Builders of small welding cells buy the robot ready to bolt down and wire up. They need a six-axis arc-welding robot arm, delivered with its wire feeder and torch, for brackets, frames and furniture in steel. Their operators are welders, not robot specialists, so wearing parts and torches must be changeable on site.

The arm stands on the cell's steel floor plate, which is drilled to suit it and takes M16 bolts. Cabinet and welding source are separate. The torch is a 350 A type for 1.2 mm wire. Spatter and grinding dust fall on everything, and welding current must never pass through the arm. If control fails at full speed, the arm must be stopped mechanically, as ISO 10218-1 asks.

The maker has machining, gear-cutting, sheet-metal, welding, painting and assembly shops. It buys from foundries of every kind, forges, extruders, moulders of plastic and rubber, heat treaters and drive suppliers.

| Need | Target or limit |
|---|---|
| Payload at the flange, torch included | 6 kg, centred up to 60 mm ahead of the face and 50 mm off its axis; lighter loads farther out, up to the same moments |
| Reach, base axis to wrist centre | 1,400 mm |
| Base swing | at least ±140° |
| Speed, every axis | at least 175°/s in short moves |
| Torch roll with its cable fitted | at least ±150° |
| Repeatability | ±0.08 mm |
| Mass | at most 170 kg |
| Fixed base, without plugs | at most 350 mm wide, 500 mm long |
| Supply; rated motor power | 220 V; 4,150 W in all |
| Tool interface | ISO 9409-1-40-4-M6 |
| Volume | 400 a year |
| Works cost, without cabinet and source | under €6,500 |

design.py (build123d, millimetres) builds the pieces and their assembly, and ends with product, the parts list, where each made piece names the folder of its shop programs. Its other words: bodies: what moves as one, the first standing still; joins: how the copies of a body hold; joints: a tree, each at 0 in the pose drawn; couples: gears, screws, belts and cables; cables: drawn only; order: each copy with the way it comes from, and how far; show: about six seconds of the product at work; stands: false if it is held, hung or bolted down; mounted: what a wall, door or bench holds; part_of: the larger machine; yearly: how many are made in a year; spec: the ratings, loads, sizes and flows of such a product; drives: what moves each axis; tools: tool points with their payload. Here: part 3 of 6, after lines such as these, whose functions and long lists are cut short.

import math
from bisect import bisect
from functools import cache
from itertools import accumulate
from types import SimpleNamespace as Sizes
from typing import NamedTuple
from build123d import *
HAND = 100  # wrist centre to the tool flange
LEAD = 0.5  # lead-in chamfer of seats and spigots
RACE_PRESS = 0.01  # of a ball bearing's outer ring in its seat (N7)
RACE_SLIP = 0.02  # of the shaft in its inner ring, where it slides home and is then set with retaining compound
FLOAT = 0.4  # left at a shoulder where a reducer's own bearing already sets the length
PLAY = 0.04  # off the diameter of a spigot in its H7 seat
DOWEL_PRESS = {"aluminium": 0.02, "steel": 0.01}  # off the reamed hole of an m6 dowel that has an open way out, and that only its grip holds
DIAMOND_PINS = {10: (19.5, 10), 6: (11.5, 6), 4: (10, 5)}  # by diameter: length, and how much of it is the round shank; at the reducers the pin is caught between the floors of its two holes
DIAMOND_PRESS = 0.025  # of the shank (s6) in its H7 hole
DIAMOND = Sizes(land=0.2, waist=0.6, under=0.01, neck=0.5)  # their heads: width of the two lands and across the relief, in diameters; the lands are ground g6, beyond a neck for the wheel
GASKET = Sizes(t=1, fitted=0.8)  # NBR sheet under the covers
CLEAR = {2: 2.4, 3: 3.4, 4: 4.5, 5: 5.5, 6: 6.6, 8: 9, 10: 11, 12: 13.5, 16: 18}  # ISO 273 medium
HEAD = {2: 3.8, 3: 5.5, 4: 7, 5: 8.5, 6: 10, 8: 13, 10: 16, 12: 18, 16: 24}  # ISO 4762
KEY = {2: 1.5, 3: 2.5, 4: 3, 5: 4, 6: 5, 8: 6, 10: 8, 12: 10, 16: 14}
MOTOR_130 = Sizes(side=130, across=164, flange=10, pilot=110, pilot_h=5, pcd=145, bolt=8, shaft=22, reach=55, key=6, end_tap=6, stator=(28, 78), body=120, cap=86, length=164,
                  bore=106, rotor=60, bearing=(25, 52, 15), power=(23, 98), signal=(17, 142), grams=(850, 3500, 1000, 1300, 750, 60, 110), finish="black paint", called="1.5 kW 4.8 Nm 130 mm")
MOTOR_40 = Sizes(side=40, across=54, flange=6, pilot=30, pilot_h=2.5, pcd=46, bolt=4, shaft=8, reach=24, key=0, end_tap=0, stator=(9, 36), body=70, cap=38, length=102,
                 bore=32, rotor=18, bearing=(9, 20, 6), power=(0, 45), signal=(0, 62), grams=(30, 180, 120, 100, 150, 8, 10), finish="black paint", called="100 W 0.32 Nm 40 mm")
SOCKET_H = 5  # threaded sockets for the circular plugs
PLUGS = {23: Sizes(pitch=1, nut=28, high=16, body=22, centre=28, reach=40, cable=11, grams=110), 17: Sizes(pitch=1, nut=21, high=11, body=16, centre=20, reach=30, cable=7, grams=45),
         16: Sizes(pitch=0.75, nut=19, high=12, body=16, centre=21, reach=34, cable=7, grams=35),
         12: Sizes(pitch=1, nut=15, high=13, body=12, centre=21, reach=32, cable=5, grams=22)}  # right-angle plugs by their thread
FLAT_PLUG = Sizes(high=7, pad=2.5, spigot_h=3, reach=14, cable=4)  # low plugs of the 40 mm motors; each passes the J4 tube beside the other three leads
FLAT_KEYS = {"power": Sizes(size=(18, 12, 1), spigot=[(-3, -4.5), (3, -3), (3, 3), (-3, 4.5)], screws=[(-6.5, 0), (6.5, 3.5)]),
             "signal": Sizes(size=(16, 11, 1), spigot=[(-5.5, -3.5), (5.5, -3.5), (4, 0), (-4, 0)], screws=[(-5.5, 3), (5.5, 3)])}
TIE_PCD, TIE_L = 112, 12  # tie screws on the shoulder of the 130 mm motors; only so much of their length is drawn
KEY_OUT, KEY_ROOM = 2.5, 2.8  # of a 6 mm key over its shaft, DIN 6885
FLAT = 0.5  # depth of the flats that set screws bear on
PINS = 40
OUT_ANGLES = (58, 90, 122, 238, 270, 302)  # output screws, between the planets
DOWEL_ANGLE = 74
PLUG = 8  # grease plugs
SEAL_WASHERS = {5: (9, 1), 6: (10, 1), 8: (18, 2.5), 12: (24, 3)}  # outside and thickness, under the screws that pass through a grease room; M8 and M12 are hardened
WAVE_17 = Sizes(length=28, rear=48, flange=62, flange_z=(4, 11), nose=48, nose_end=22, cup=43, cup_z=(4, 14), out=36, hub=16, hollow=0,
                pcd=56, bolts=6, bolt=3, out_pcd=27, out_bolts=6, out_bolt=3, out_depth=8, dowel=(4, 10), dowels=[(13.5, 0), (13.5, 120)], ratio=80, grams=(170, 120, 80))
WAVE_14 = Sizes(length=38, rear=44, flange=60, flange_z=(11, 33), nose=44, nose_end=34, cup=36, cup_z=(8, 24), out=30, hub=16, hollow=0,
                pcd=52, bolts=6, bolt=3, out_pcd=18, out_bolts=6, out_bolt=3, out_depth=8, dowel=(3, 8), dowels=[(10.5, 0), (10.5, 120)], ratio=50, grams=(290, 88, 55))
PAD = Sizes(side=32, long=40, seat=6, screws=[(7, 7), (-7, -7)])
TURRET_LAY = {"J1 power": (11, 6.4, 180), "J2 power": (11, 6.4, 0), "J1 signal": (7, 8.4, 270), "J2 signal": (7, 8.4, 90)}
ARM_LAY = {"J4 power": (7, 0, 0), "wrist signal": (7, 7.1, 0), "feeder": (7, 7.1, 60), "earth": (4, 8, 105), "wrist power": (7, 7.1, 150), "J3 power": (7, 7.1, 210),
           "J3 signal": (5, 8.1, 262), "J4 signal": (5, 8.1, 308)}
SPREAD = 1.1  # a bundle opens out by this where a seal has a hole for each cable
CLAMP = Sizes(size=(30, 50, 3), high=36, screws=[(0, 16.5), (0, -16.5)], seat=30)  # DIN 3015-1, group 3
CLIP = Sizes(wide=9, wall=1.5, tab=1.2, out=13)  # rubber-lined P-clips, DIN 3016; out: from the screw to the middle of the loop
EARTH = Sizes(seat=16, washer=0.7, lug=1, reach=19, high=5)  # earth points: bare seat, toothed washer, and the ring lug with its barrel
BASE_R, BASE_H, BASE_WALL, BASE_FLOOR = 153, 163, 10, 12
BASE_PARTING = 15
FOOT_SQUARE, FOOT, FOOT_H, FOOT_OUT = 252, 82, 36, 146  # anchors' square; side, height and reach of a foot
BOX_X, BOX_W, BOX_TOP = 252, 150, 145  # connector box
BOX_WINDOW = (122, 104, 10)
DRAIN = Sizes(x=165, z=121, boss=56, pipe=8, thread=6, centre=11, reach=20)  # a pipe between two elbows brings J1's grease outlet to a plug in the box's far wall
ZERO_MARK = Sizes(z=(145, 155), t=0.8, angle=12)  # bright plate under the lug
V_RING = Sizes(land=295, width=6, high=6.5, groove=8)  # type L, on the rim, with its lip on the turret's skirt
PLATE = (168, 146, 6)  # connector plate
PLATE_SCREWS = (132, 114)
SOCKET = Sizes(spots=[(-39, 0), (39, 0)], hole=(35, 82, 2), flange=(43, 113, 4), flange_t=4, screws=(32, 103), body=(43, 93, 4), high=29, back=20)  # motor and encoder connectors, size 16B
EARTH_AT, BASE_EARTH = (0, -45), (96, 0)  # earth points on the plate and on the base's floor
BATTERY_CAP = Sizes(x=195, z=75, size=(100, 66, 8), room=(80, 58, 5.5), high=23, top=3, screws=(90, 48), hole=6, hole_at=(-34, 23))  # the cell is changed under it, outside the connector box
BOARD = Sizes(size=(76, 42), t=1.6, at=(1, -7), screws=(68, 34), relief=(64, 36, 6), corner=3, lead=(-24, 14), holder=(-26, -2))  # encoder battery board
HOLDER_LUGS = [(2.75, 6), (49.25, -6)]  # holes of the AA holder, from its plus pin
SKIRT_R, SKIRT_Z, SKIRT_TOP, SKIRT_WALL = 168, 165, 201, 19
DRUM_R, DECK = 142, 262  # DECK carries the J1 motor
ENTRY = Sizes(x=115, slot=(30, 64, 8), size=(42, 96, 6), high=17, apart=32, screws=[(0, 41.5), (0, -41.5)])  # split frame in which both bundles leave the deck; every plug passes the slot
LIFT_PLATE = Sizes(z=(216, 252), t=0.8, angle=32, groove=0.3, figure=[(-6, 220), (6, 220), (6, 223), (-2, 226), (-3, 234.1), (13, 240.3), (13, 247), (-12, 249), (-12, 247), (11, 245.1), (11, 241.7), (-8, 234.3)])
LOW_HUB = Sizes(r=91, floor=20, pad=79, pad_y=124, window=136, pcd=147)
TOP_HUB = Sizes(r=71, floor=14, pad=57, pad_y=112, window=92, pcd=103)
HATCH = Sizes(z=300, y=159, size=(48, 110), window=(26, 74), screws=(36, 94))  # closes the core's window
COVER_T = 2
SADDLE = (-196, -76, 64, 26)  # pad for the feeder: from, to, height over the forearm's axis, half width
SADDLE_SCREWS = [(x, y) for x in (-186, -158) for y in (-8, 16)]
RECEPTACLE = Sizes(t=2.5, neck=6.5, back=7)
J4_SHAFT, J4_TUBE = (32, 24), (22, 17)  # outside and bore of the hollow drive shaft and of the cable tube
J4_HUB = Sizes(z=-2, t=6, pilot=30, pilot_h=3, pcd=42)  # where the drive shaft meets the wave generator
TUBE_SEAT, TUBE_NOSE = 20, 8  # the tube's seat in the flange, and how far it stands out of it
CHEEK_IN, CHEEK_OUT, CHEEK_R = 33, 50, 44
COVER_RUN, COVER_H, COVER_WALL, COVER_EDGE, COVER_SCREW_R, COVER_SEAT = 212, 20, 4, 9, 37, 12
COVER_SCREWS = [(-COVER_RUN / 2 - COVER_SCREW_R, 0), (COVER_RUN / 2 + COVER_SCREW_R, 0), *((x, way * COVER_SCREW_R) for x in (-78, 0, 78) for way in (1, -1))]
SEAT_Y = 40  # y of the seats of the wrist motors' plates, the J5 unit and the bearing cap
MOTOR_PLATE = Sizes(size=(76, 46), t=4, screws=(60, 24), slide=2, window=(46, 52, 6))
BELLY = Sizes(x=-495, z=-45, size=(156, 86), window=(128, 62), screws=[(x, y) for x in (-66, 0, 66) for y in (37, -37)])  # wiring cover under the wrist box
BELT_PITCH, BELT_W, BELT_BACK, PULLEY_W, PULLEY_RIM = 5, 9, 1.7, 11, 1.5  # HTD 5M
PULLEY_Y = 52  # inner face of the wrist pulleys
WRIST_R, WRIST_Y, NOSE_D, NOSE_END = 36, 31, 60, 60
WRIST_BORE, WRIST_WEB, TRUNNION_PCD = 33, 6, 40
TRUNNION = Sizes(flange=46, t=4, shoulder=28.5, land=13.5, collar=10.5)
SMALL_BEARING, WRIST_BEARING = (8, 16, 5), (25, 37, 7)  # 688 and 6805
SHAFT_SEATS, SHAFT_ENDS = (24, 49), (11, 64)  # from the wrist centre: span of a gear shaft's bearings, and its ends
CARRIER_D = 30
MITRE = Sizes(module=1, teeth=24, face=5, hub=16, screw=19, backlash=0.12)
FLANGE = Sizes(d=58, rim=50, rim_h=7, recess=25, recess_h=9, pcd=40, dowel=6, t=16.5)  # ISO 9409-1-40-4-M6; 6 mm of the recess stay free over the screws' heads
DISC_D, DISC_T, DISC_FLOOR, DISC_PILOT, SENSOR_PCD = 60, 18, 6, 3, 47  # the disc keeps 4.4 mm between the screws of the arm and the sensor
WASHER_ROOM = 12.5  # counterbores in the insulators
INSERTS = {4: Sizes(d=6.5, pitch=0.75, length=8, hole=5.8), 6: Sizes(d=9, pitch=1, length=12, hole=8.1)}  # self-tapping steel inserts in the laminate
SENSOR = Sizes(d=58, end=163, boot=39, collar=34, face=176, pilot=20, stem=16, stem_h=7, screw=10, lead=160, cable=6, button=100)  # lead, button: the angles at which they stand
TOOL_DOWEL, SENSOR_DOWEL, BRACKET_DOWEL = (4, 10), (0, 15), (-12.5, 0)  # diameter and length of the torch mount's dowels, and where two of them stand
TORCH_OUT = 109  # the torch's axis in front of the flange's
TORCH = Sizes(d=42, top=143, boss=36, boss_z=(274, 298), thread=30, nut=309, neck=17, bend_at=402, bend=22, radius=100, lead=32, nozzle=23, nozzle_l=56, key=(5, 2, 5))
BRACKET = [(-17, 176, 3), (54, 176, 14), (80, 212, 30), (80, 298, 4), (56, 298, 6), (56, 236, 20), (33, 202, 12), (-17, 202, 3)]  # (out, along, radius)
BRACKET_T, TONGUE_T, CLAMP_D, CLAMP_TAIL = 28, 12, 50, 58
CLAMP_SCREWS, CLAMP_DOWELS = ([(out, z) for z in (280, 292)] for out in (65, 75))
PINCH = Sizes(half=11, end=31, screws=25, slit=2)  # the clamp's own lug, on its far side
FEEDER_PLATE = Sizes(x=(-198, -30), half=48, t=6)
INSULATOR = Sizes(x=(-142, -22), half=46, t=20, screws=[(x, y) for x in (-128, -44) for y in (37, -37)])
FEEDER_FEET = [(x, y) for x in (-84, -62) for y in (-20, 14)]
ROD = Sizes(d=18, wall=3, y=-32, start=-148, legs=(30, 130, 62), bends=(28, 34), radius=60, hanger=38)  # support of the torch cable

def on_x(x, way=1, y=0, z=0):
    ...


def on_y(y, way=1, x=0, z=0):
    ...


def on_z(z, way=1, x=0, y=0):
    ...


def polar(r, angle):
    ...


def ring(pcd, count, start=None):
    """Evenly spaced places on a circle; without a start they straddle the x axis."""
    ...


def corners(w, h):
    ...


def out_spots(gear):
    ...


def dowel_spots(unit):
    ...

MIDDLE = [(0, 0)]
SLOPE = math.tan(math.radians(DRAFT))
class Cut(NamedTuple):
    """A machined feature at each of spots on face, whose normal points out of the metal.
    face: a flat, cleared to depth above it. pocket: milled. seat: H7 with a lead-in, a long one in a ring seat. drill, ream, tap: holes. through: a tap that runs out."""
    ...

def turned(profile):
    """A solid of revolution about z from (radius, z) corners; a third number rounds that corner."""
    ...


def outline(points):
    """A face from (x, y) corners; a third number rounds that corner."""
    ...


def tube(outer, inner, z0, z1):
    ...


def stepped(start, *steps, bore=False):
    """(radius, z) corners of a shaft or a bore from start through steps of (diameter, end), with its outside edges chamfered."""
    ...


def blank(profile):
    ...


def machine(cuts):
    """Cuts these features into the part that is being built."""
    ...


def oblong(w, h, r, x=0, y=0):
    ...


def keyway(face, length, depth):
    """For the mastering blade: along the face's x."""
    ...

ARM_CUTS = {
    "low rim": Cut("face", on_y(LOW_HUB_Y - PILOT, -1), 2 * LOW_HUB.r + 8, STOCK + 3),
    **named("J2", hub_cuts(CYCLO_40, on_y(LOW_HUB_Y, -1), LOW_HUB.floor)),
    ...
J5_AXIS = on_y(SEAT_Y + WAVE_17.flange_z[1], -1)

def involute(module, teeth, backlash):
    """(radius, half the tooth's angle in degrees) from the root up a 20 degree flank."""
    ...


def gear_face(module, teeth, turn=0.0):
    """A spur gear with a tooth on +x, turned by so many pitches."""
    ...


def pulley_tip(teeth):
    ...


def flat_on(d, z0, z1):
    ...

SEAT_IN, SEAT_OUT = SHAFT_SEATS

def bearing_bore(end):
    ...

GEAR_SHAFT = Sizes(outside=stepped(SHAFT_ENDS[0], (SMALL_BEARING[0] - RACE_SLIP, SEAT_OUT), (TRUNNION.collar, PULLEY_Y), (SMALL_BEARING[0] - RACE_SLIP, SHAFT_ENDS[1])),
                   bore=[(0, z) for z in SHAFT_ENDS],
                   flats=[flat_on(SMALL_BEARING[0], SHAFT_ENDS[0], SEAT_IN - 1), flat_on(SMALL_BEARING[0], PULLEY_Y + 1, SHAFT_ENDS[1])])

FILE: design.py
J5_TRUNNION = Sizes(outside=stepped(SEAT_IN, (WRIST_BORE - PLAY, WRIST_Y), (TRUNNION.flange, WRIST_Y + TRUNNION.t), (TRUNNION.shoulder, SEAT_OUT - WRIST_BEARING[2] - FLOAT),
                                    (WRIST_BEARING[0] - RACE_SLIP, SEAT_OUT)),
                    bore=bearing_bore(SEAT_OUT), holes=Cut("drill", on_z(WRIST_Y + TRUNNION.t), CLEAR[3], TRUNNION.t, ring(TRUNNION_PCD, 4)))
J6_CARRIER = Sizes(outside=stepped(SEAT_IN, (CARRIER_D - PLAY, SEAT_OUT - 4), (WAVE_14.rear - 0.4, SEAT_OUT - FLOAT)), bore=bearing_bore(SEAT_OUT - FLOAT))
CAP_FACE = SEAT_Y + WAVE_17.flange_z[1] - WAVE_17.flange_z[0]
CAP_PLAY = 0.2  # the cap finds the J5 axis before its screws are tightened
BEARING_CAP = Sizes(outside=stepped(SEAT_Y, (WAVE_17.flange - CAP_PLAY, CAP_FACE), (WAVE_17.rear, SEAT_OUT + 2)), bore=stepped(SEAT_Y, (WRIST_BEARING[1] - RACE_PRESS, SEAT_OUT), (WRIST_BEARING[1] - 3, SEAT_OUT + 2), bore=True),
                    holes=Cut("drill", on_z(CAP_FACE), CLEAR[3], CAP_FACE - SEAT_Y, ring(WAVE_17.pcd, WAVE_17.bolts)))
J6_FACE, FLANGE_DOWEL = SEAT_OUT + WAVE_14.length, [(FLANGE.pcd / 2, 0)]
TOOL_FLANGE = Sizes(outside=stepped(HAND - FLANGE.t, (FLANGE.d, HAND - FLANGE.rim_h), (FLANGE.rim - 0.02, HAND)),
                    bore=stepped(HAND - FLANGE.t, (WAVE_14.out, J6_FACE), (10, HAND - FLANGE.recess_h), (FLANGE.recess, HAND), bore=True),
                    cuts={"output screws": Cut("drill", on_z(HAND - FLANGE.recess_h), CLEAR[3], HAND - FLANGE.recess_h - J6_FACE, ring(WAVE_14.out_pcd, WAVE_14.out_bolts)),
                          "tool screws": Cut("through", on_z(HAND), 6, FLANGE.t, ring(FLANGE.pcd, 4)),
                          "dowel": Cut("ream", on_z(HAND), FLANGE.dowel, FLANGE.dowel + 1, FLANGE_DOWEL),
                          "output dowels": Cut("ream", on_z(HAND - FLANGE.recess_h), WAVE_14.dowel[0] - DOWEL_PRESS["steel"], HAND - FLANGE.recess_h - J6_FACE + 1, dowel_spots(WAVE_14)),
                          "mastering": keyway(on_z(HAND - FLANGE.rim_h, 1, -FLANGE.d / 2), 6, FLANGE.t - FLANGE.rim_h + 0.5)})


def make_gear_shaft():
    with BuildPart() as shaft:
        add(blank(GEAR_SHAFT))
        machine(GEAR_SHAFT.flats)
    return shaft.part


def make_trunnion():
    with BuildPart() as trunnion:
        add(blank(J5_TRUNNION))
        machine([J5_TRUNNION.holes])
    return trunnion.part


def make_bearing_carrier():
    with BuildPart() as carrier:
        add(blank(J6_CARRIER))
    return carrier.part


def make_bearing_cap():
    with BuildPart() as cap:
        add(blank(BEARING_CAP))
        machine([BEARING_CAP.holes])
    return cap.part


def make_tool_flange():
    with BuildPart() as flange:
        add(blank(TOOL_FLANGE))
        machine(TOOL_FLANGE.cuts.values())
    return flange.part


# ================================================================ plates and covers
def holed_plate(face, thickness, spots, d=CLEAR[4]):
    with BuildPart(mode=Mode.PRIVATE) as plate:
        with BuildSketch():
            add(face)
            with Locations(*spots):
                Circle(d / 2, mode=Mode.SUBTRACT)
        extrude(amount=thickness)
    return plate.part


def make_shoulder_cover():
    return holed_plate(Circle(LOW_HUB.pad), COVER_T, ARM_CUTS["low cover"].spots)


def make_elbow_cover():
    return holed_plate(Circle(TOP_HUB.pad), COVER_T, ARM_CUTS["top cover"].spots)


def make_hatch_cover():
    return holed_plate(oblong(*HATCH.size, 6), COVER_T, corners(*HATCH.screws))


def make_belly_cover():
    return holed_plate(oblong(*BELLY.size, 8), COVER_T, BELLY.screws)


def make_shoulder_gasket():
    return holed_plate(Circle(LOW_HUB.pad) - Circle(LOW_HUB.window / 2), GASKET.t, ARM_CUTS["low cover"].spots)


def make_elbow_gasket():
    return holed_plate(Circle(TOP_HUB.pad) - Circle(TOP_HUB.window / 2), GASKET.t, ARM_CUTS["top cover"].spots)


def make_hatch_gasket():
    return holed_plate(oblong(*HATCH.size, 6) - oblong(*HATCH.window, 10), GASKET.t, corners(*HATCH.screws))


def make_belly_gasket():
    return holed_plate(oblong(*BELLY.size, 8) - oblong(*BELLY.window, 8), GASKET.t, BELLY.screws)


def make_connector_gasket():
    return holed_plate(oblong(BOX_W - 2, BOX_TOP - BASE_PARTING - 2, 4) - oblong(BOX_WINDOW[0], BOX_WINDOW[1] + 6, BOX_WINDOW[2]), GASKET.t, corners(*PLATE_SCREWS), CLEAR[5])


def make_battery_gasket():
    return holed_plate(oblong(*BATTERY_CAP.size) - oblong(*BATTERY_CAP.room), GASKET.t, corners(*BATTERY_CAP.screws))


def make_belt_cover_gasket():
    r = CHEEK_R - COVER_WALL - 2
    with BuildSketch() as window:
        SlotCenterToCenter(COVER_RUN, 2 * r)
        with Locations(*COVER_SCREWS):
            Circle(5.5, mode=Mode.SUBTRACT)
        fillet(window.vertices().filter_by(lambda v: abs(min(math.dist((v.X, v.Y), spot) for spot in COVER_SCREWS) - 5.5) < 0.01 and 3 < abs(v.Y) and abs(math.hypot(max(abs(v.X) - COVER_RUN / 2, 0), v.Y) - r) < 0.01), 2)
    return holed_plate(SlotCenterToCenter(COVER_RUN, 2 * CHEEK_R) - window.sketch, GASKET.t, COVER_SCREWS)


MOTOR_PLATE_TAPS = [Cut("through", on_z(MOTOR_PLATE.t), MOTOR_40.bolt, MOTOR_PLATE.t, ring(MOTOR_40.pcd, 4))]


def make_motor_plate():
    with BuildPart() as plate:
        with BuildSketch():
            RectangleRounded(*MOTOR_PLATE.size, 5)
            Circle(MOTOR_40.pilot / 2 + 0.1, mode=Mode.SUBTRACT)
            with Locations(*corners(*MOTOR_PLATE.screws)):
                SlotCenterToCenter(2 * MOTOR_PLATE.slide, CLEAR[4], mode=Mode.SUBTRACT)
        extrude(amount=MOTOR_PLATE.t)
        machine(MOTOR_PLATE_TAPS)
    return plate.part


SOCKET_SCREWS = [(x + u, y + v) for x, y in SOCKET.spots for u, v in corners(*SOCKET.screws)]
PLATE_HOLES = [Cut("through", on_z(PLATE[2]), 4, PLATE[2], SOCKET_SCREWS), Cut("through", on_z(PLATE[2]), 6, PLATE[2], [EARTH_AT])]


def make_connector_plate():
    with BuildPart() as plate:
        add(holed_plate(oblong(*PLATE[:2], 8), PLATE[2], corners(*PLATE_SCREWS), CLEAR[5]))
        machine([Cut("pocket", on_z(PLATE[2]), SOCKET.hole, PLATE[2], SOCKET.spots), *PLATE_HOLES])
    return plate.part


def make_battery_board():
    with BuildPart() as board:
        add(holed_plate(oblong(*BOARD.size, BOARD.corner), BOARD.t, corners(*BOARD.screws), 3.2))
        machine([Cut("drill", on_z(BOARD.t, 1, *BOARD.holder), 2.6, BOARD.t, HOLDER_LUGS)])
    return board.part


# ================================================================ torch mount: z from the wrist centre along the flange's axis, the torch at -x
DISC_FACE, DISC_SEAT = HAND + DISC_T, HAND + DISC_FLOOR
SENSOR_SCREWS, DOWEL_OUT = ring(SENSOR_PCD, 4, 0), 4  # the flange's dowel stands so far out
DISC = Sizes(outside=stepped(HAND - DISC_PILOT, (FLANGE.recess - 0.1, HAND), (DISC_D, DISC_FACE)), bore=stepped(HAND - DISC_PILOT, (16, DISC_FACE - DISC_PILOT), (SENSOR.pilot, DISC_FACE), bore=True),
             cuts={"heads": Cut("pocket", on_z(DISC_FACE), WASHER_ROOM, DISC_FACE - DISC_SEAT, ring(FLANGE.pcd, 4)),
                   "flange screws": Cut("drill", on_z(DISC_FACE), CLEAR[6], DISC_T, ring(FLANGE.pcd, 4)),
                   "inserts": Cut("pocket", on_z(DISC_FACE), INSERTS[4].hole, INSERTS[4].length + 1, SENSOR_SCREWS),
                   "sensor dowel": Cut("ream", on_z(DISC_FACE), TOOL_DOWEL[0], TOOL_DOWEL[1] / 2 + 1, [SENSOR_DOWEL]),
                   "flange dowel": Cut("pocket", on_z(HAND, -1), FLANGE.dowel + 0.1, DOWEL_OUT + 0.5, FLANGE_DOWEL)})
TONGUE_Y = TONGUE_T - BRACKET_T / 2
TAIL_SCREWS, TAIL_DOWELS = ([(-out, -z) for out, z in spots] for spots in (CLAMP_SCREWS, CLAMP_DOWELS))
CLAMP_Z, BRACKET_FOOT = sum(TORCH.boss_z) / 2, on_z(BRACKET[-1][1])
BRACKET_CUTS = {"stem": Cut("seat", on_z(SENSOR.face, -1), SENSOR.stem, SENSOR.stem_h + 1),
                "sensor dowel": Cut("ream", on_z(SENSOR.face, -1), TOOL_DOWEL[0], TOOL_DOWEL[1] / 2 + 1, [BRACKET_DOWEL]),
                "screw": Cut("drill", on_z(SENSOR.face, -1), CLEAR[SENSOR.screw], BRACKET_FOOT.origin.Z - SENSOR.face),
                "head": Cut("face", BRACKET_FOOT.offset(-SENSOR.screw), HEAD[SENSOR.screw] + 1, SENSOR.screw),
                "rebate": Cut("face", on_y(TONGUE_Y, 1, -CLAMP_TAIL - 10, TORCH.boss_z[1]), (44, 2 * (TORCH.boss_z[1] - TORCH.boss_z[0]) + 1, 1), BRACKET_T),
                "clamp screws": Cut("through", on_y(TONGUE_Y), 5, TONGUE_T, TAIL_SCREWS),
                "clamp dowel": Cut("ream", on_y(TONGUE_Y), TOOL_DOWEL[0] - DOWEL_PRESS["aluminium"], TOOL_DOWEL[1] / 2 + 1, TAIL_DOWELS[:1]),
                "clamp pin": Cut("ream", on_y(TONGUE_Y), TOOL_DOWEL[0], TOOL_DOWEL[1] / 2 + 1, TAIL_DOWELS[1:])}
PINCH_FACE, PINCH_SPOTS = on_x(-TORCH_OUT - PINCH.half, -1, -PINCH.screws), [(0, -z) for _, z in CLAMP_SCREWS]
CLAMP_CUTS = {"bore": Cut("seat", on_z(TORCH.boss_z[0], -1, -TORCH_OUT), TORCH.boss, TORCH.boss_z[1] - TORCH.boss_z[0]),
              "notch": Cut("pocket", on_z(TORCH.boss_z[0], -1, TORCH.boss / 2 - TORCH_OUT), (2 * TORCH.key[1] + 5, TORCH.key[0], 2), TORCH.key[2] + 1),
              "tail screws": Cut("drill", on_y(BRACKET_T / 2), CLEAR[5], BRACKET_T - TONGUE_T, TAIL_SCREWS),
              "tail dowels": Cut("ream", on_y(BRACKET_T / 2), TOOL_DOWEL[0], BRACKET_T - TONGUE_T + 1, TAIL_DOWELS),
              "pinch heads": Cut("face", PINCH_FACE, HEAD[5] + 1, PINCH.half, PINCH_SPOTS),
              "pinch holes": Cut("drill", PINCH_FACE, CLEAR[5], PINCH.half - PINCH.slit / 2, PINCH_SPOTS),
              "pinch threads": Cut("through", PINCH_FACE.offset(-PINCH.half - PINCH.slit / 2), 5, PINCH.half + 2, PINCH_SPOTS)}


def make_insulating_disc():
    with BuildPart() as disc:
        add(blank(DISC))
        machine(DISC.cuts.values())
    return disc.part


def bracket_outline():
    return on_y(BRACKET_T / 2, -1) * outline([(-out, z, r) for out, z, r in BRACKET])


def make_torch_bracket():
    with BuildPart() as bracket:
        extrude(bracket_outline(), BRACKET_T)
        machine(BRACKET_CUTS.values())
    return bracket.part


def clamp_outline():
    with BuildSketch(mode=Mode.PRIVATE) as sketch:
        with Locations((-TORCH_OUT, 0)):
            Circle(CLAMP_D / 2)
        add(oblong(TORCH_OUT - CLAMP_TAIL, BRACKET_T - TONGUE_T, 2, -(TORCH_OUT + CLAMP_TAIL) / 2, TONGUE_T / 2))
        add(oblong(2 * PINCH.half, PINCH.end, 2, -TORCH_OUT, -PINCH.end / 2))
        fillet([v for v in sketch.vertices() if abs(math.hypot(v.X + TORCH_OUT, v.Y) - CLAMP_D / 2) < 0.01 and abs(v.Y) > 1], 5.2)
    return sketch.face()

def make_torch_clamp():
    with BuildPart() as clamp:
        with BuildSketch(on_z(TORCH.boss_z[0])):
            add(clamp_outline())
            with Locations((-TORCH_OUT, 0)):
                Rectangle(PINCH.slit, PINCH.end + 1, align=(Align.CENTER, Align.MAX), mode=Mode.SUBTRACT)
        extrude(amount=TORCH.boss_z[1] - TORCH.boss_z[0])
        machine(CLAMP_CUTS.values())
    return clamp.part


# ================================================================ feeder mount, in the forearm's frame but fixed to the elbow
PLATE_TOP = SADDLE[2] + FEEDER_PLATE.t
FEEDER_Z = PLATE_TOP + INSULATOR.t
INSULATOR_SEAT, CAP_T = 12, 4  # of the live screws into the feeder, over the underside, and the caps that shut them in
INSULATOR_CUTS = {"inserts": Cut("pocket", on_z(0, -1), INSERTS[6].hole, INSERTS[6].length + 1, [(x, -y) for x, y in INSULATOR.screws]),
                  "feeder screws": Cut("drill", on_z(0, -1), CLEAR[6], INSULATOR.t, [(x, -y) for x, y in FEEDER_FEET]),
                  "feeder heads": Cut("pocket", on_z(0, -1), WASHER_ROOM, INSULATOR_SEAT, [(x, -y) for x, y in FEEDER_FEET])}


def span(sizes, corner):
    return oblong(sizes.x[1] - sizes.x[0], 2 * sizes.half, corner, sum(sizes.x) / 2)


def make_feeder_plate():
    return holed_plate(span(FEEDER_PLATE, 6), FEEDER_PLATE.t, [*SADDLE_SCREWS, *INSULATOR.screws], CLEAR[6])


def make_feeder_insulator():
    with BuildPart() as block:
        extrude(span(INSULATOR, 5), INSULATOR.t)
        machine(INSULATOR_CUTS.values())
    return block.part


def bent_path(start, heading, legs, bends, radius):
    """Straights and arcs in the xz plane; a bend is taken about +y."""
    here, way, edges = Vector(start), Vector(heading), []
    for leg, bend in zip(legs, [*bends, 0]):
        edges.append(Edge.make_line(here, here := here + way * leg))
        if bend:
            centre = here + way.rotate(Axis.Y, math.copysign(90, bend)) * radius
            edges.append(Edge.make_three_point_arc(*(centre + (here - centre).rotate(Axis.Y, bend * k / 2) for k in range(3))))
            here, way = edges[-1] @ 1, way.rotate(Axis.Y, bend)
    return Wire(edges)


ROD_PATH = bent_path((ROD.start, ROD.y, PLATE_TOP + ROD.d / 2), (-1, 0, 0), ROD.legs, (ROD.bends[0], -ROD.bends[1]), ROD.radius)


def make_support_rod():
    with BuildPart() as rod:
        with BuildSketch(Plane(ROD_PATH @ 0, z_dir=ROD_PATH % 0)):
            Circle(ROD.d / 2)
            Circle(ROD.d / 2 - ROD.wall, mode=Mode.SUBTRACT)
        sweep(path=ROD_PATH)
    return rod.part


# ================================================================ standard parts
GAP = 0.03  # running clearance inside bought units, a side


def with_socket(profile, across, top, depth):
    with BuildPart() as screw:
        add(turned(profile))
        with BuildSketch(on_z(top)):
            RegularPolygon(across / 2, 6, major_radius=False)
        extrude(amount=-depth, mode=Mode.SUBTRACT)
    return screw.part


def shank(m, length):
    tip = min(0.12 * m, 0.6)
    return [(0, -length), (m / 2 - tip, -length), (m / 2, tip - length), (m / 2, 0)]


def cap_screw(m, length):  # ISO 4762
    r = HEAD[m] / 2
    return with_socket([*shank(m, length), (r, 0), (r, 0.9 * m), (r - 0.09 * m, m), (0, m)], KEY[m], m, 0.55 * m)


def button_screw(m, length):  # ISO 7380
    return with_socket([*shank(m, length), (0.95 * m, 0), (0.95 * m, 0.08 * m), (0.8 * m, 0.33 * m, 0.6 * m), (0.4 * m, 0.55 * m), (0, 0.55 * m)], 0.625 * m, 0.55 * m, 0.33 * m)


def set_screw(m, length):  # ISO 4026
    return with_socket([*shank(m, length), (0, 0)], m / 2, 0, 0.39 * length)


def dowel(d, length):  # ISO 2338
    return turned([(0, 0), (0.4 * d, 0), (d / 2, d / 10), (d / 2, length - d / 10), (0.4 * d, length), (0, length)])


def diamond_pin(d):
    """Its round shank is pressed in. Its head bears on two lands, at +y and -y, and is relieved along x: it clocks what a pilot or a dowel on that line has already placed."""
    length, shank_end = DIAMOND_PINS[d]
    shank, r, land, waist = (d + DIAMOND_PRESS) / 2, (d - DIAMOND.under) / 2, DIAMOND.land * d / 2, DIAMOND.waist * d / 2
    with BuildPart() as pin:
        add(turned([(0, 0), (0.4 * d, 0), (shank, d / 10), (shank, shank_end - DIAMOND.neck), (0.4 * d, shank_end - DIAMOND.neck), (0.4 * d, shank_end + DIAMOND.neck),
                    (r, shank_end + DIAMOND.neck), (r, length - d / 5), (0.4 * d, length), (0, length)]))
        with BuildSketch(on_z(shank_end)):
            Circle(d)
            add(outline([(waist, 0), (land, r), (-land, r), (-waist, 0), (-land, -r), (land, -r)]), mode=Mode.SUBTRACT)
        extrude(amount=length - shank_end, mode=Mode.SUBTRACT)
    return pin.part


ANCHOR_WASHER, WASHER = (30, 17, 0, 3), (12, 6.4, 0, 1.6)  # ISO 7089 M16 and M6
ANCHOR_L = FOOT_H - 2 + ANCHOR_WASHER[3]  # of an M16x60 only what stands above the cell's floor plate is drawn


def anchor_bolt():
    return cap_screw(16, ANCHOR_L)


def inner_ring(bore, outside, width):  # a sealed ball bearing is its two rings, the balls drawn with the outer one
    return tube(round(bore + 0.32 * (outside - bore), 1), bore, 0, width)


def outer_ring(bore, outside, width):
    return tube(outside, round(bore + 0.36 * (outside - bore), 1), 0, width)


def o_ring(bore, cord):
    with BuildPart() as seal:
        Torus((bore + cord) / 2, cord / 2)
    return seal.part


def lip_seal(shaft, outside, width):
    """Its open side, at +z, looks at the grease."""
    r, rim = shaft / 2, outside / 2
    return turned([(r + 1, 0), (rim, 0), (rim, width - LEAD), (rim - LEAD, width), (rim - 1.6, width), (rim - 1.6, 1.6), (r + 2.4, 1.6), (r + 2.4, width - 1), (r + 1, width - 1), (r - 0.1, width - 2.2), (r + 1, 2)])


def buffer_block():
    with BuildPart() as block:
        extrude(oblong(PAD.side, PAD.side, 2), PAD.long)
        fillet(block.edges().group_by(Axis.Z)[-1], 1)
        machine([Cut("drill", on_z(PAD.seat), CLEAR[4], PAD.seat, PAD.screws), Cut("face", on_z(PAD.seat), HEAD[4] + 0.5, PAD.long, PAD.screws)])
    return block.part


def buffer(sizes):
    return turned([(sizes.bush / 2, LEAD), (sizes.d / 2, LEAD, 1.5), (sizes.d / 2, sizes.h, 3), (sizes.bush / 2, sizes.h)])


def buffer_bush(sizes):
    r, foot, hole, head, seat = sizes.bush / 2, -sizes.spigot, CLEAR[sizes.screw] / 2, HEAD[sizes.screw] / 2 + 0.25, sizes.h - sizes.screw
    return turned([(hole, foot), (r - LEAD, foot), (r - 0.01, foot + LEAD), (r - 0.01, 0), (r, LEAD), (r, sizes.h), (head, sizes.h), (head, seat), (hole, seat)])


def v_ring():
    """Drawn as it sits, stretched onto its land from a free bore of 270. Its lip, at +z, is drawn 0.2 into the skirt."""
    r, w, rim, lip = V_RING.land / 2, V_RING.width, V_RING.land / 2 + V_RING.high, SKIRT_Z - BASE_H + V_RING.width + 0.2
    return turned([(r, 0), (r + 4, 0), (rim - 1, w - 2.6), (r + 1.5, w - 1.6), (rim, lip - 0.9), (rim - 0.6, lip), (r, w)])


def seal_washer(m):
    return tube(SEAL_WASHERS[m][0], m + 0.7, 0, SEAL_WASHERS[m][1])


def cable_holes(lay, face, depth, spread=SPREAD):
    return [Cut("drill", face, d, depth, [polar(spread * r, angle)]) for d, r, angle in lay.values()]


BUSH_L, BUSH_FLANGE = 8, 2.5


def cable_bush(hole, lay, spread=1.0):
    """Grips its leads and keeps them off the hole's rims. It is slit to each, so that it goes over finished ones; the slits are left out."""
    r = hole / 2 + 0.2
    with BuildPart() as seal:
        add(turned([(0, BUSH_FLANGE), (r + 2, BUSH_FLANGE, 1.5), (r + 2, 0), (r, 0), (r, 1.5 - BUSH_L), (r - 0.6, -BUSH_L), (0, -BUSH_L)]))
        machine(cable_holes(lay, on_z(BUSH_FLANGE), BUSH_L + BUSH_FLANGE, spread))
    return seal.part


def bell_mouth():
    """Pushed over the tube's end, which lies at z = 0. It has the tube's full bore, and the leads turn freely in it."""
    r, seat, skirt = J4_TUBE[1] / 2, TUBE_SEAT / 2 - 0.06, 1 - TUBE_NOSE
    return turned([(r, 0), (seat, 0), (seat, skirt + LEAD), (seat + LEAD, skirt), (seat + 2, skirt), (seat + 2, 0), (r + 7, 3), (r + 7, 6, 1), (r, 6, 5)])


def p_clip(bore):
    """Its screw stands on z, and its leads run along x."""
    r = bore / 2 + CLIP.wall
    with BuildPart() as clip:
        add(holed_plate(oblong(CLIP.wide, CLIP.out + CLIP.wide / 2, 2, 0, (CLIP.out - CLIP.wide / 2) / 2), CLIP.tab, MIDDLE))
        add(on_x(0, 1, CLIP.out, r + 0.2).location * tube(2 * r, bore, -CLIP.wide / 2, CLIP.wide / 2))
    return clip.part


def drain_elbow():
    """A swivelling push-in elbow: its thread on -z, its pipe leaves along +x."""
    with BuildPart() as elbow:
        with BuildSketch():
            RegularPolygon(6, 6, major_radius=False)
        extrude(amount=4)
        add(turned([*shank(PLUG, DRAIN.thread), (5.5, 0), (5.5, DRAIN.centre), (0, DRAIN.centre)]))
        add(on_x(0, 1, 0, DRAIN.centre).location * turned([(0, -7), (6.5, -7, 3), (6.5, DRAIN.reach), (0, DRAIN.reach)]))
        machine([Cut("drill", on_z(DRAIN.centre), 5, DRAIN.centre + DRAIN.thread), Cut("drill", on_x(DRAIN.reach, 1, 0, DRAIN.centre), DRAIN.pipe, DRAIN.reach + 4)])
    return elbow.part


def zero_mark():
    """Follows the base's wall about the J1 axis, with its tick at -x."""
    wall = [(BASE_R - (z - BASE_PARTING) * SLOPE, z) for z in ZERO_MARK.z]
    with BuildPart() as mark:
        revolve(Rot(0, 0, 180 - ZERO_MARK.angle / 2) * (Plane.XZ * outline([*wall, *((r + ZERO_MARK.t, z) for r, z in wall[::-1])])), Axis.Z, ZERO_MARK.angle)
        extrude(Plane.XZ * outline([*((-r - ZERO_MARK.t + 0.3, z) for r, z in wall), *((-r - 2, z) for r, z in wall[::-1])]), 0.4, both=True, mode=Mode.SUBTRACT)
    return mark.part


def lifting_plate():
    """Follows the turret's drum about the J1 axis, and looks along -y. The folded arm is engraved in it."""
    (z0, z1), r = LIFT_PLATE.z, DRUM_R + LIFT_PLATE.t
    with BuildPart(mode=Mode.PRIVATE) as groove:
        extrude(on_y(0, -1) * outline(LIFT_PLATE.figure), r + 10)
        add(tube(2 * r + 4, 2 * (r - LIFT_PLATE.groove), z0, z1), mode=Mode.INTERSECT)
    with BuildPart() as plate:
        revolve(Rot(0, 0, -90 - LIFT_PLATE.angle / 2) * (Plane.XZ * outline([(DRUM_R, z0), (r, z0), (r, z1), (DRUM_R, z1)])), Axis.Z, LIFT_PLATE.angle)
        add(groove.part, mode=Mode.SUBTRACT)
    return plate.part


def entry_face(side):
    """Where the arm's bundle (1) or the turret's (-1) leaves the entry frame."""
    return Plane((0, side * ENTRY.apart / 2, ENTRY.high), x_dir=(side, 0, 0), z_dir=(0, 0, 1))


def entry_frame():  # its two halves and their slit inserts are drawn as one
    with BuildPart() as frame:
        extrude(oblong(*ENTRY.size), ENTRY.high)
        chamfer(frame.edges().group_by(Axis.Z)[-1], 1.5)
        machine([*cable_holes(ARM_LAY, entry_face(1), ENTRY.high), *cable_holes(TURRET_LAY, entry_face(-1), ENTRY.high), Cut("drill", on_z(ENTRY.high), CLEAR[5], ENTRY.high, ENTRY.screws)])
    return frame.part


def earth_lug():
    """Its wire leaves along +x."""
    with BuildPart() as lug:
        add(tube(11, 6.4, 0, EARTH.lug))
        extrude(on_y(2, -1) * outline([(4.5, 0), (6, 0), (10, 3), (10, 4.4), (5.6, EARTH.lug), (4.5, EARTH.lug)]), 4)
        add(on_x(0, 1, 0, EARTH.high).location * tube(6, 0, 9, EARTH.reach))
    return lug.part


def toothed_washer():  # DIN 6797 A, drawn pressed flat
    with BuildPart() as washer:
        with BuildSketch():
            Circle(5.5)
            Circle(3.2, mode=Mode.SUBTRACT)
            with PolarLocations(5.5, 8):
                Rectangle(2.2, 1.6, mode=Mode.SUBTRACT)
        extrude(amount=EARTH.washer)
    return washer.part


def insert(m):
    return tube(INSERTS[m].d, m, -INSERTS[m].length, 0)


def insulating_cap():
    r = WASHER_ROOM / 2 + 0.03
    return turned([(0, 0), (r, 0), (r, LEAD - CAP_T), (r - LEAD, -CAP_T), (0, -CAP_T)])


def eye_bolt():  # DIN 580 M8, rated 140 kg each; two legs alone bear 75 kg each
    with BuildPart() as eye:
        add(turned([*shank(8, 13), (10, 0), (10, 4), (6, 7), (0, 7)]))
        with Locations((0, 0, 18)):
            Torus(14, 4, rotation=(90, 0, 0))
    return eye.part


def cable_clamp(bore):  # its two halves are drawn closed, as one
    with BuildPart() as clamp:
        extrude(oblong(*CLAMP.size), CLAMP.high)
        machine([Cut("drill", on_x(CLAMP.size[0] / 2, 1, 0, CLAMP.high / 2), bore, CLAMP.size[0]), Cut("drill", on_z(CLAMP.high), CLEAR[6], CLAMP.high, CLAMP.screws),
                 Cut("face", on_z(CLAMP.seat), HEAD[6] + 1, CLAMP.high, CLAMP.screws)])
    return clamp.part


def belt(teeth, run):  # its back only, without the teeth that lie in the grooves
    r = pulley_tip(teeth) / 2 + GAP
    with BuildPart() as band:
        with BuildSketch():
            with Locations((run / 2, 0)):
                SlotCenterToCenter(run, 2 * (r + BELT_BACK))
                SlotCenterToCenter(run, 2 * r, mode=Mode.SUBTRACT)
        extrude(amount=BELT_W / 2, both=True)
    return band.part


def mitre_gear():
    """Apex at the origin, a tooth on +x. The tooth is that of the spur gear on the back cone, drawn toward the apex."""
    m, teeth, pitch, lean = MITRE.module, MITRE.teeth, MITRE.module * MITRE.teeth / 2, math.sqrt(0.5)
    flank = [(r - pitch / lean, half / lean) for r, half in involute(m, teeth / lean, MITRE.backlash)[1:]]
    flank = [(-1.25 * m, flank[0][1]), *flank]
    seen = [polar(pitch * (pitch + h * lean) / (pitch - h * lean), 360 * k / teeth + way * half) for k in range(teeth) for way in (-1, 1) for h, half in flank[::-way]]
    toe = 1 - MITRE.face * lean / pitch
    tip, root = ((pitch + h * lean, pitch - h * lean) for h in (1.1 * m, -2.5 * m))
    hub, bore = MITRE.hub / 2, SMALL_BEARING[0] / 2
    with BuildPart() as gear:
        loft([on_z(pitch * f) * outline([(x * f, y * f) for x, y in seen]) for f in (0.5, 1.25)], ruled=True)
        add(turned([(bore, root[1] * toe), (root[0] * toe, root[1] * toe), (tip[0] * toe, tip[1] * toe), tip, root, (bore, root[1])]), mode=Mode.INTERSECT)
        add(turned([(bore, root[1] - 1), (hub, root[1] - 1), (hub, SEAT_IN - 1), (TRUNNION.collar / 2, SEAT_IN - 1), (TRUNNION.collar / 2, SEAT_IN), (bore, SEAT_IN)]))
        machine([Cut("through", on_x(hub, 1, 0, MITRE.screw), 3, hub)])
    return gear.part


# ================================================================ servo motors
def motor_stations(motor):
    """z of the front bearing, of the brake's disc, of the rear bearing and of the encoder's disc."""
    width = motor.bearing[2]
    rear = 2 - motor.body
    return Sizes(front=-width, disc=(rear + width - motor.stator[1]) / 2 - 2, rear=rear, code=-(motor.body + motor.length) / 2)


def motor_section(motor, inset=0.0):
    """The square body with its corners hollowed for the mounting screws."""
    with BuildSketch(mode=Mode.PRIVATE) as sketch:
        Rectangle(motor.side - inset, motor.side - inset)
        Circle(motor.across / 2 - 1, mode=Mode.INTERSECT)
        with PolarLocations(motor.pcd / 2 + motor.side / 2, 4, 45):
            SlotCenterToCenter(motor.side, HEAD[motor.bolt] + 2, mode=Mode.SUBTRACT)
    return sketch.face()


def motor_front(motor):
    shaft, outside, width = motor.bearing
    with BuildPart() as shield:
        with BuildSketch():
            Rectangle(motor.side, motor.side)
            Circle(motor.across / 2, mode=Mode.INTERSECT)
            with Locations(*ring(motor.pcd, 4)):
                Circle(CLEAR[motor.bolt] / 2, mode=Mode.SUBTRACT)
        extrude(amount=-motor.flange)
        extrude(motor_section(motor), -motor.stator[0])
        add(turned([(0, -1), *stepped(-1, (motor.pilot - 0.02, motor.pilot_h)), (0, motor.pilot_h)]))
        add(turned([(0, motor.pilot_h), (shaft / 2 + 0.5, motor.pilot_h), (shaft / 2 + 0.5, 0), (outside / 2, 0), (outside / 2, -width - 1), (motor.bore / 2, -width - 1),
                    (motor.bore / 2, -motor.stator[0]), (0, -motor.stator[0])]), mode=Mode.SUBTRACT)
    return shield.part


def motor_stator(motor):
    """Laminations in their frame, with twelve slots for the winding."""
    with BuildPart() as stator:
        with BuildSketch(on_z(-motor.stator[0])):
            add(motor_section(motor, 1))
            Circle(motor.rotor / 2 + 0.5, mode=Mode.SUBTRACT)
            with PolarLocations((motor.bore + motor.rotor) / 4, 12):
                Rectangle((motor.bore - motor.rotor) / 3, motor.rotor / 6, mode=Mode.SUBTRACT)
        extrude(amount=motor.stator[0] - motor.stator[1])
    return stator.part


def socket_face(motor, kind):
    """Where a plug's socket stands: on the body, or on the encoder's cap."""
    behind = getattr(motor, kind)[1]
    return Plane((motor.side / 2 if behind < motor.body else motor.cap / 2, 0, -behind), x_dir=(0, 0, -1), z_dir=(1, 0, 0))


def flat_socket(motor, kind):
    """The top of a flat plug's pad, with x across the motor."""
    return Plane(socket_face(motor, kind).location * Pos(0, 0, FLAT_PLUG.pad) * Rot(0, 0, 90))


def flat_spigot(kind):
    return outline([(*corner, 0.8) for corner in FLAT_KEYS[kind].spigot])


def motor_rear(motor):
    at, (shaft, outside, width), cap = motor_stations(motor), motor.bearing, motor.cap / 2
    with BuildPart() as housing:
        extrude(on_z(-motor.stator[1]) * motor_section(motor), motor.stator[1] - motor.body)
        add(turned([(0, -motor.body), (cap, -motor.body), (cap, -motor.length, cap / 5), (0, -motor.length)]))
        for kind in ("power", "signal"):
            thread = getattr(motor, kind)[0]
            if thread:
                add(socket_face(motor, kind).location * tube(thread, 0, -thread / 3, SOCKET_H))
            else:
                extrude(flat_socket(motor, kind) * oblong(*FLAT_KEYS[kind].size), -FLAT_PLUG.pad - 1)
                extrude(flat_socket(motor, kind) * flat_spigot(kind), FLAT_PLUG.spigot_h)
                machine([Cut("tap", flat_socket(motor, kind), 2, 5, FLAT_KEYS[kind].screws)])
        if motor is MOTOR_130:
            machine([Cut("drill", on_z(-motor.body, -1), 5, TIE_L, ring(TIE_PCD, 4))])
        add(turned([(0, -motor.stator[1]), (motor.bore / 2, -motor.stator[1]), (motor.bore / 2, at.rear + width), (outside / 2, at.rear + width), (outside / 2, at.rear), (shaft / 2 + 2, at.rear),
                    (shaft / 2 + 2, -motor.body - 1), (cap - 3, -motor.body - 1), (cap - 3, 3 - motor.length), (0, 3 - motor.length)]), mode=Mode.SUBTRACT)
    return housing.part


def motor_rotor(motor):
    """Shaft with the encoder's disc, the brake's disc and the magnets."""
    at, (journal, _, width), code = motor_stations(motor), motor.bearing, motor.cap / 4
    steps = stepped(at.code - 1, (journal - 2 * GAP, at.rear + width + GAP), (journal + 1.8, at.disc), (motor.rotor, at.disc + 2), (journal + 1.8, -motor.stator[1]),
                    (motor.rotor, -motor.stator[0]), (journal + 1.8, at.front - GAP), (journal - 2 * GAP, motor.pilot_h), (motor.shaft, motor.reach))
    with BuildPart() as rotor:
        add(turned([(0, at.code - 1), (code, at.code - 1), (code, at.code), (journal / 2 - GAP, at.code), *steps[2:], (0, motor.reach)]))
        if motor.key:
            with BuildSketch(on_x(motor.shaft / 2 + KEY_OUT, 1, 0, (motor.reach + motor.pilot_h) / 2 - 2)):
                SlotOverall(motor.reach - motor.pilot_h - 10, motor.key - 0.03, rotation=90)
            extrude(amount=-motor.key)
            machine([Cut("tap", on_z(motor.reach), motor.end_tap, 2.7 * motor.end_tap)])
        else:
            machine([flat_on(motor.shaft, motor.pilot_h + 4, motor.reach)])
    return rotor.part


def motor_brake(motor):
    """Coil, springs and armature round the rotor's friction disc."""
    at, r, hub = motor_stations(motor), motor.bore / 2, motor.bearing[0] / 2 + 2
    front, back = -motor.stator[1] - 1, at.rear + motor.bearing[2]
    return turned([(hub, front), (r, front), (r, back), (hub, back), (hub, at.disc - 0.2), (motor.rotor / 2 + 1, at.disc - 0.2), (motor.rotor / 2 + 1, at.disc + 2.2), (hub, at.disc + 2.2)])


def motor_encoder(motor):
    """Reading head and board round the rotor's code disc."""
    code, r, hub, disc = motor_stations(motor).code, motor.cap / 2 - 3, motor.bearing[0] / 2 + 1, motor.cap / 4 + 1
    return turned([(hub, code + 3), (r, code + 3), (r, code - 4), (0, code - 4), (0, code - 2), (disc, code - 2), (disc, code + 1), (hub, code + 1)])


def motor_bearing(motor):  # both rings and the balls as one
    return tube(motor.bearing[1], motor.bearing[0], 0, motor.bearing[2])


def plug(thread):
    """A right-angle circular plug: its nut on z, its cable leaves along +x."""
    p = PLUGS[thread]
    r = p.body / 2
    with BuildPart() as body:
        add(turned([(thread / 2, LEAD), (p.nut / 2, LEAD), (p.nut / 2, p.high), (r, p.high), (r, p.centre + r, r / 2), (0, p.centre + r), (0, SOCKET_H), (thread / 2, SOCKET_H)]))
        add(on_x(0, 1, 0, p.centre).location * turned([(0, 0), (r - 0.8, 0), (r - 0.8, 0.6 * p.reach), (r, 0.6 * p.reach), (r, 0.85 * p.reach), (p.cable / 2 + 1, p.reach), (0, p.reach)]))
    return body.part


def flat_plug(kind):
    """Stands on its pad; its cable leaves along +x."""
    p = FLAT_PLUG
    with BuildPart() as body:
        extrude(oblong(*FLAT_KEYS[kind].size), p.high)
        add(on_x(0, 1, 0, p.high / 2).location * turned([(0, 0), (3.2, 0), (p.cable / 2 + 0.5, p.reach), (0, p.reach)]))
        extrude(flat_spigot(kind), p.spigot_h, mode=Mode.SUBTRACT)
        machine([Cut("drill", on_z(p.high), CLEAR[2], p.high, FLAT_KEYS[kind].screws)])
    return body.part


def receptacle(socket):
    """A circular socket on a square flange."""
    with BuildPart() as body:
        add(holed_plate(oblong(socket.flange, socket.flange, 2.5), RECEPTACLE.t, corners(socket.screws, socket.screws), 3.2))
        add(tube(socket.thread - 2, 0, 0, RECEPTACLE.neck))
        add(tube(socket.thread, 0, RECEPTACLE.neck, RECEPTACLE.neck + SOCKET_H))
        add(tube(socket.hole - 0.4, 0, -RECEPTACLE.back, 0))
    return body.part


# ================================================================ cycloidal reducers
def ratio(drive):
    return 1 + PINS * drive.teeth[1] // drive.teeth[0]


def cycloid_case(gear):
    r, race, groove = (gear.spigot - PLAY) / 2, gear.race / 2, gear.rings[0] / 2
    low, high, middle, wide = gear.race_z[0] + gear.race_w, gear.race_z[1], gear.flange_z[0] - 3 * gear.cord, 0.7 * gear.cord
    with BuildPart() as case:
        add(turned([(race, 0), (r - 1, 0), (r, 1), (r, middle - wide), (groove, middle - wide), (groove, middle + wide), (r, middle + wide), (r, gear.flange_z[0]),
                    (gear.flange / 2, gear.flange_z[0]), (gear.flange / 2, gear.flange_z[1]), (r, gear.flange_z[1]), (r, gear.case_end), (r - 2, gear.case_end), (r - 2, high + gear.race_w + 1),
                    (race, high + gear.race_w + 1), (race, high), (gear.pin_circle / 2 + 0.3, high), (gear.pin_circle / 2 + 0.3, low), (race, low)]))
        with BuildSketch(on_z(gear.disc_z[0])):
            with PolarLocations(gear.pin_circle / 2, PINS):
                Circle(gear.pin / 2)
        extrude(amount=gear.disc_z[1] + gear.disc_w - gear.disc_z[0])
        machine([Cut("drill", on_z(gear.flange_z[1]), CLEAR[gear.bolt], gear.flange_z[1] - gear.flange_z[0], ring(gear.pcd, gear.bolts))])
    return case.part


def post_spots(gear):
    return [polar(gear.post_pcd / 2, a) for a in OUT_ANGLES]


def cycloid_carrier(gear):
    """Two flanges joined by six posts, with the pocket of the planets in its output face."""
    low, high, bore, r = gear.disc_z[0] - 0.5, gear.disc_z[1] + gear.disc_w + 0.5, gear.bore / 2, gear.journal / 2
    shoulder, out, groove = gear.race_z[1] + gear.race_w, (gear.out - PLAY) / 2, gear.rings[1] + gear.cord
    planet = 2 * (gear.out / 2 - 2.5 * gear.cord - gear.crank)
    with BuildPart() as carrier:
        add(turned([(bore, 1), (r + 3, 1), (r + 3, gear.race_z[0]), (r, gear.race_z[0]), (r, low), (bore, low)]))
        add(turned([(bore, high), (r, high), (r, shoulder), (r + 3, shoulder), (r + 3, shoulder + 1), (out, shoulder + 1), (out, gear.length - LEAD), (out - LEAD, gear.length), (bore, gear.length)]))
        with BuildSketch(on_z(low)):
            with Locations(*post_spots(gear)):
                Circle(gear.post / 2)
        extrude(amount=high - low)
        add(tube(groove + 1.4 * gear.cord, groove - 1.4 * gear.cord, gear.length - 0.8 * gear.cord, gear.length), mode=Mode.SUBTRACT)
        face = on_z(gear.length)
        machine([Cut("pocket", face, (2 * gear.crank + planet, planet, planet / 2 - 0.5), gear.length - gear.planet_z[0] + 1),
                 Cut("drill", face, gear.crank_d, gear.length, ring(2 * gear.crank, 2, 0)),
                 Cut("tap", face, gear.out_bolt, gear.out_depth, out_spots(gear)),
                 Cut("drill", face, gear.dowel + 0.02, gear.dowel, [polar(gear.out_pcd / 2, DOWEL_ANGLE)])])
    return carrier.part


def main_ring(gear, outer):
    """One ring of an angular-contact bearing; the row of balls is drawn with the inner one."""
    middle, w = (gear.journal + gear.race) / 4, gear.race_w
    ball = (gear.race - gear.journal) / 8
    side, play = (gear.race / 2, 0.15) if outer else (gear.journal / 2, 0)
    r = middle - ball / 2 + play
    return turned([(side, 0), (r, 0), (r, w / 2 - ball - play), (r + ball, w / 2 - ball / 3 - play), (r + ball, w / 2 + ball / 3 + play), (r, w / 2 + ball + play), (r, w), (side, w)])


def output_seal(gear):
    r, rim, w = gear.out / 2, (gear.spigot - PLAY) / 2 - 2, gear.case_end - gear.race_z[1] - gear.race_w - 1
    return turned([(rim, 0), (rim, w), (r + 1, w), (r - 0.2, 1.5), (r + 1.5, 1), (r + 2, w - 1.2), (rim - 1.2, w - 1.2), (rim - 1.2, 0)])


def cycloid_disc(gear):
    """39 lobes: the path of the 40 pins, less their radius and the relief."""
    big, e, points = gear.pin_circle / 2, gear.throw, []
    for k in range(16 * (PINS - 1)):
        t = 2 * math.pi * k / (16 * (PINS - 1))
        t -= 0.55 * math.sin((PINS - 1) * t) / (PINS - 1)
        path = Vector(big * math.cos(t) - e * math.cos(PINS * t), big * math.sin(t) - e * math.sin(PINS * t))
        normal = Vector(big * math.cos(t) - e * PINS * math.cos(PINS * t), big * math.sin(t) - e * PINS * math.sin(PINS * t)).normalized()
        points.append(path - normal * (gear.pin / 2 + 0.08))
    points += points[:1]
    with BuildPart() as disc:
        extrude(Face(Wire([Edge.make_three_point_arc(*points[k:k + 3]) for k in range(0, len(points) - 1, 2)])), gear.disc_w, dir=(0, 0, 1))
        top = on_z(gear.disc_w)
        machine([Cut("drill", top, gear.bore + 2 * e, gear.disc_w), Cut("drill", top, gear.cam, gear.disc_w, ring(2 * gear.crank, 2, 0)),
                 Cut("drill", top, gear.post + 2 * e + 1, gear.disc_w, post_spots(gear))])
    return disc.part


def crank(drive):
    """Crankshaft with two cams on needle rollers, and its planet."""
    gear = drive.gear
    with BuildPart() as shaft:
        add(tube(gear.crank_d - 2 * GAP, 0, 2, gear.planet_z[0]))
        for z, way in zip(gear.disc_z, (1, -1)):
            add(Pos(way * gear.throw, 0) * tube(gear.cam - 2 * GAP, 0, z, z + gear.disc_w))
        extrude(on_z(gear.planet_z[0]) * gear_face(drive.module, drive.teeth[1], 0.5), gear.planet_z[1] - gear.planet_z[0], dir=(0, 0, 1))
    return shaft.part


# ================================================================ strain-wave units
J6_SINK = 3  # counterbores in the J6 unit's case


def rollers(d, z, play=0.0):
    """The V of a crossed-roller or ball track on a diameter, as corners toward +z."""
    r = d / 2 + play
    return [(r, z - 1.5 - play), (r + 1.5 + play, z), (r, z + 1.5 + play)]


def wave_case(unit):
    """Circular spline, housing and the outer ring of the output bearing."""
    (f0, f1), (c0, c1), track = unit.flange_z, unit.cup_z, (unit.cup_z[1] + 2 + unit.nose_end) / 2
    rear, hub, spline, out = unit.rear / 2 - 0.01, unit.hub / 2 + GAP, unit.cup / 2 + 0.3, unit.out / 2 + GAP
    with BuildPart() as case:
        add(turned([(hub, 0), (rear - LEAD, 0), (rear, LEAD), (rear, f0), (unit.flange / 2 - 0.01, f0), (unit.flange / 2 - 0.01, f1), (unit.nose / 2, f1), (unit.nose / 2, unit.nose_end),
                    (out, unit.nose_end), *rollers(unit.out, track, GAP)[::-1], (out, c1 + 1.5), (spline, c1 + 1.5),
                    (spline, c0 - 0.5), (hub, c0 - 0.5), *rollers(unit.hub, c0 / 2 - 0.25, GAP)[::-1]]))
        spots = ring(unit.pcd, unit.bolts)
        machine([Cut("drill", on_z(f1), CLEAR[unit.bolt], f1 - f0, spots), *[Cut("drill", on_z(f1), HEAD[unit.bolt] + 0.5, J6_SINK, spots)] * (unit is WAVE_14)])
    return case.part


def wave_output(unit):
    """The flexspline's cup on the inner ring of the output bearing."""
    (c0, c1), cup, out, bore = unit.cup_z, unit.cup / 2, unit.out / 2 - 0.01, unit.hollow / 2
    boss = min(cup, out) - 2
    with BuildPart() as output:
        add(turned([(cup - 0.8, c0), (cup, c0), (cup, c1 + 1), (boss, c1 + 1), (boss, c1 + 2), (out, c1 + 2), *rollers(2 * out, (c1 + 2 + unit.nose_end) / 2), (out, unit.length - LEAD), (out - LEAD, unit.length),
                    (bore, unit.length), (bore, c1), (cup - 0.8, c1)]))
        machine([Cut("tap", on_z(unit.length), unit.out_bolt, unit.out_depth, ring(unit.out_pcd, unit.out_bolts)),
                 Cut("drill", on_z(unit.length), unit.dowel[0] + 0.02, unit.dowel[1] / 2 + 1, dowel_spots(unit))])
    return output.part


def wave_generator(unit):
    """The cam with its thin bearing: with a hollow hub (J4), an input shaft (J5) or a flatted bore (J6)."""
    c0, hub, cam, shaft = unit.cup_z[0], unit.hub / 2, unit.cup / 2 - 0.9, SMALL_BEARING[0]
    top, back = c0 + min(8, unit.cup_z[1] - c0 - 2), J4_HUB.z if unit.hollow else LEAD  # clear of the bearing behind it
    with BuildPart() as generator:
        add(turned([(0, back), (hub, back), *rollers(unit.hub, c0 / 2 - 0.25), (hub, c0 + 1), (cam, c0 + 1), (cam, top), (0, top)]))
        if unit.hollow:
            add(tube(J4_HUB.pilot - 0.02, 0, back - J4_HUB.pilot_h, back))
            machine([Cut("drill", on_z(top), unit.hollow, top - back + J4_HUB.pilot_h), Cut("tap", on_z(back, -1), 3, 7, ring(J4_HUB.pcd, 4))])
        elif unit is WAVE_17:
            end = J5_AXIS.origin.Y - SHAFT_ENDS[1]
            add(tube(shaft, 0, end, back))
            machine([flat_on(shaft, end, -2)])
        else:
            add(tube(TRUNNION.collar + 1, 0, 0, PULLEY_Y - SEAT_OUT + 1.5), mode=Mode.SUBTRACT)
            with BuildSketch():
                Circle(shaft / 2)
                with Locations((shaft / 2 - FLAT, 0)):
                    Rectangle(shaft, shaft, align=(Align.MIN, Align.CENTER), mode=Mode.SUBTRACT)
            extrude(amount=top, mode=Mode.SUBTRACT)
    return generator.part


# ================================================================ the base's connectors
def grid(columns, rows, pitch, middle=0):
    return [((u - (columns - 1) / 2) * pitch[0], middle + (v - (rows - 1) / 2) * pitch[1]) for u in range(columns) for v in range(rows)]


MOTOR_POLES = [(5, grid(3, 2, (9, 18), -19)), (2.5, grid(4, 2, (7, 18), -26)), (3.5, grid(5, 4, (6, 8), 18))]  # 6 x 40 A, 8 x 10 A and 20 x 16 A
ENCODER_POLES = [(2.5, grid(4, 10, (6, 6.5)))]


def flange_socket(poles):  # bulkhead housing with its insert; the locking levers are left out
    mouth, face = (SOCKET.hole[0] - 1, SOCKET.hole[1] + 1, 2), SOCKET.high - 10
    with BuildPart() as socket:
        add(holed_plate(oblong(*SOCKET.flange), SOCKET.flange_t, corners(*SOCKET.screws)))
        extrude(oblong(*SOCKET.body), SOCKET.high)
        extrude(oblong(SOCKET.hole[0] - 2, SOCKET.hole[1] - 4, 2), -SOCKET.back)
        machine([Cut("pocket", on_z(SOCKET.high), mouth, SOCKET.high - face), *(Cut("drill", on_z(face), d, 8, spots) for d, spots in poles)])
    return socket.part


# ================================================================ collision sensor and torch
SENSOR_SEAT, SENSOR_TIP, SENSOR_PLUG_L = DISC_FACE + 32, on_z(SENSOR.face + SENSOR.stem_h), 30
SENSOR_LEAD, SENSOR_SOCKET = Plane(Rot(0, 0, SENSOR.lead) * on_x(SENSOR.d / 2, 1, 0, DISC_FACE + 13).location), 14  # where its lead goes in, and how deep
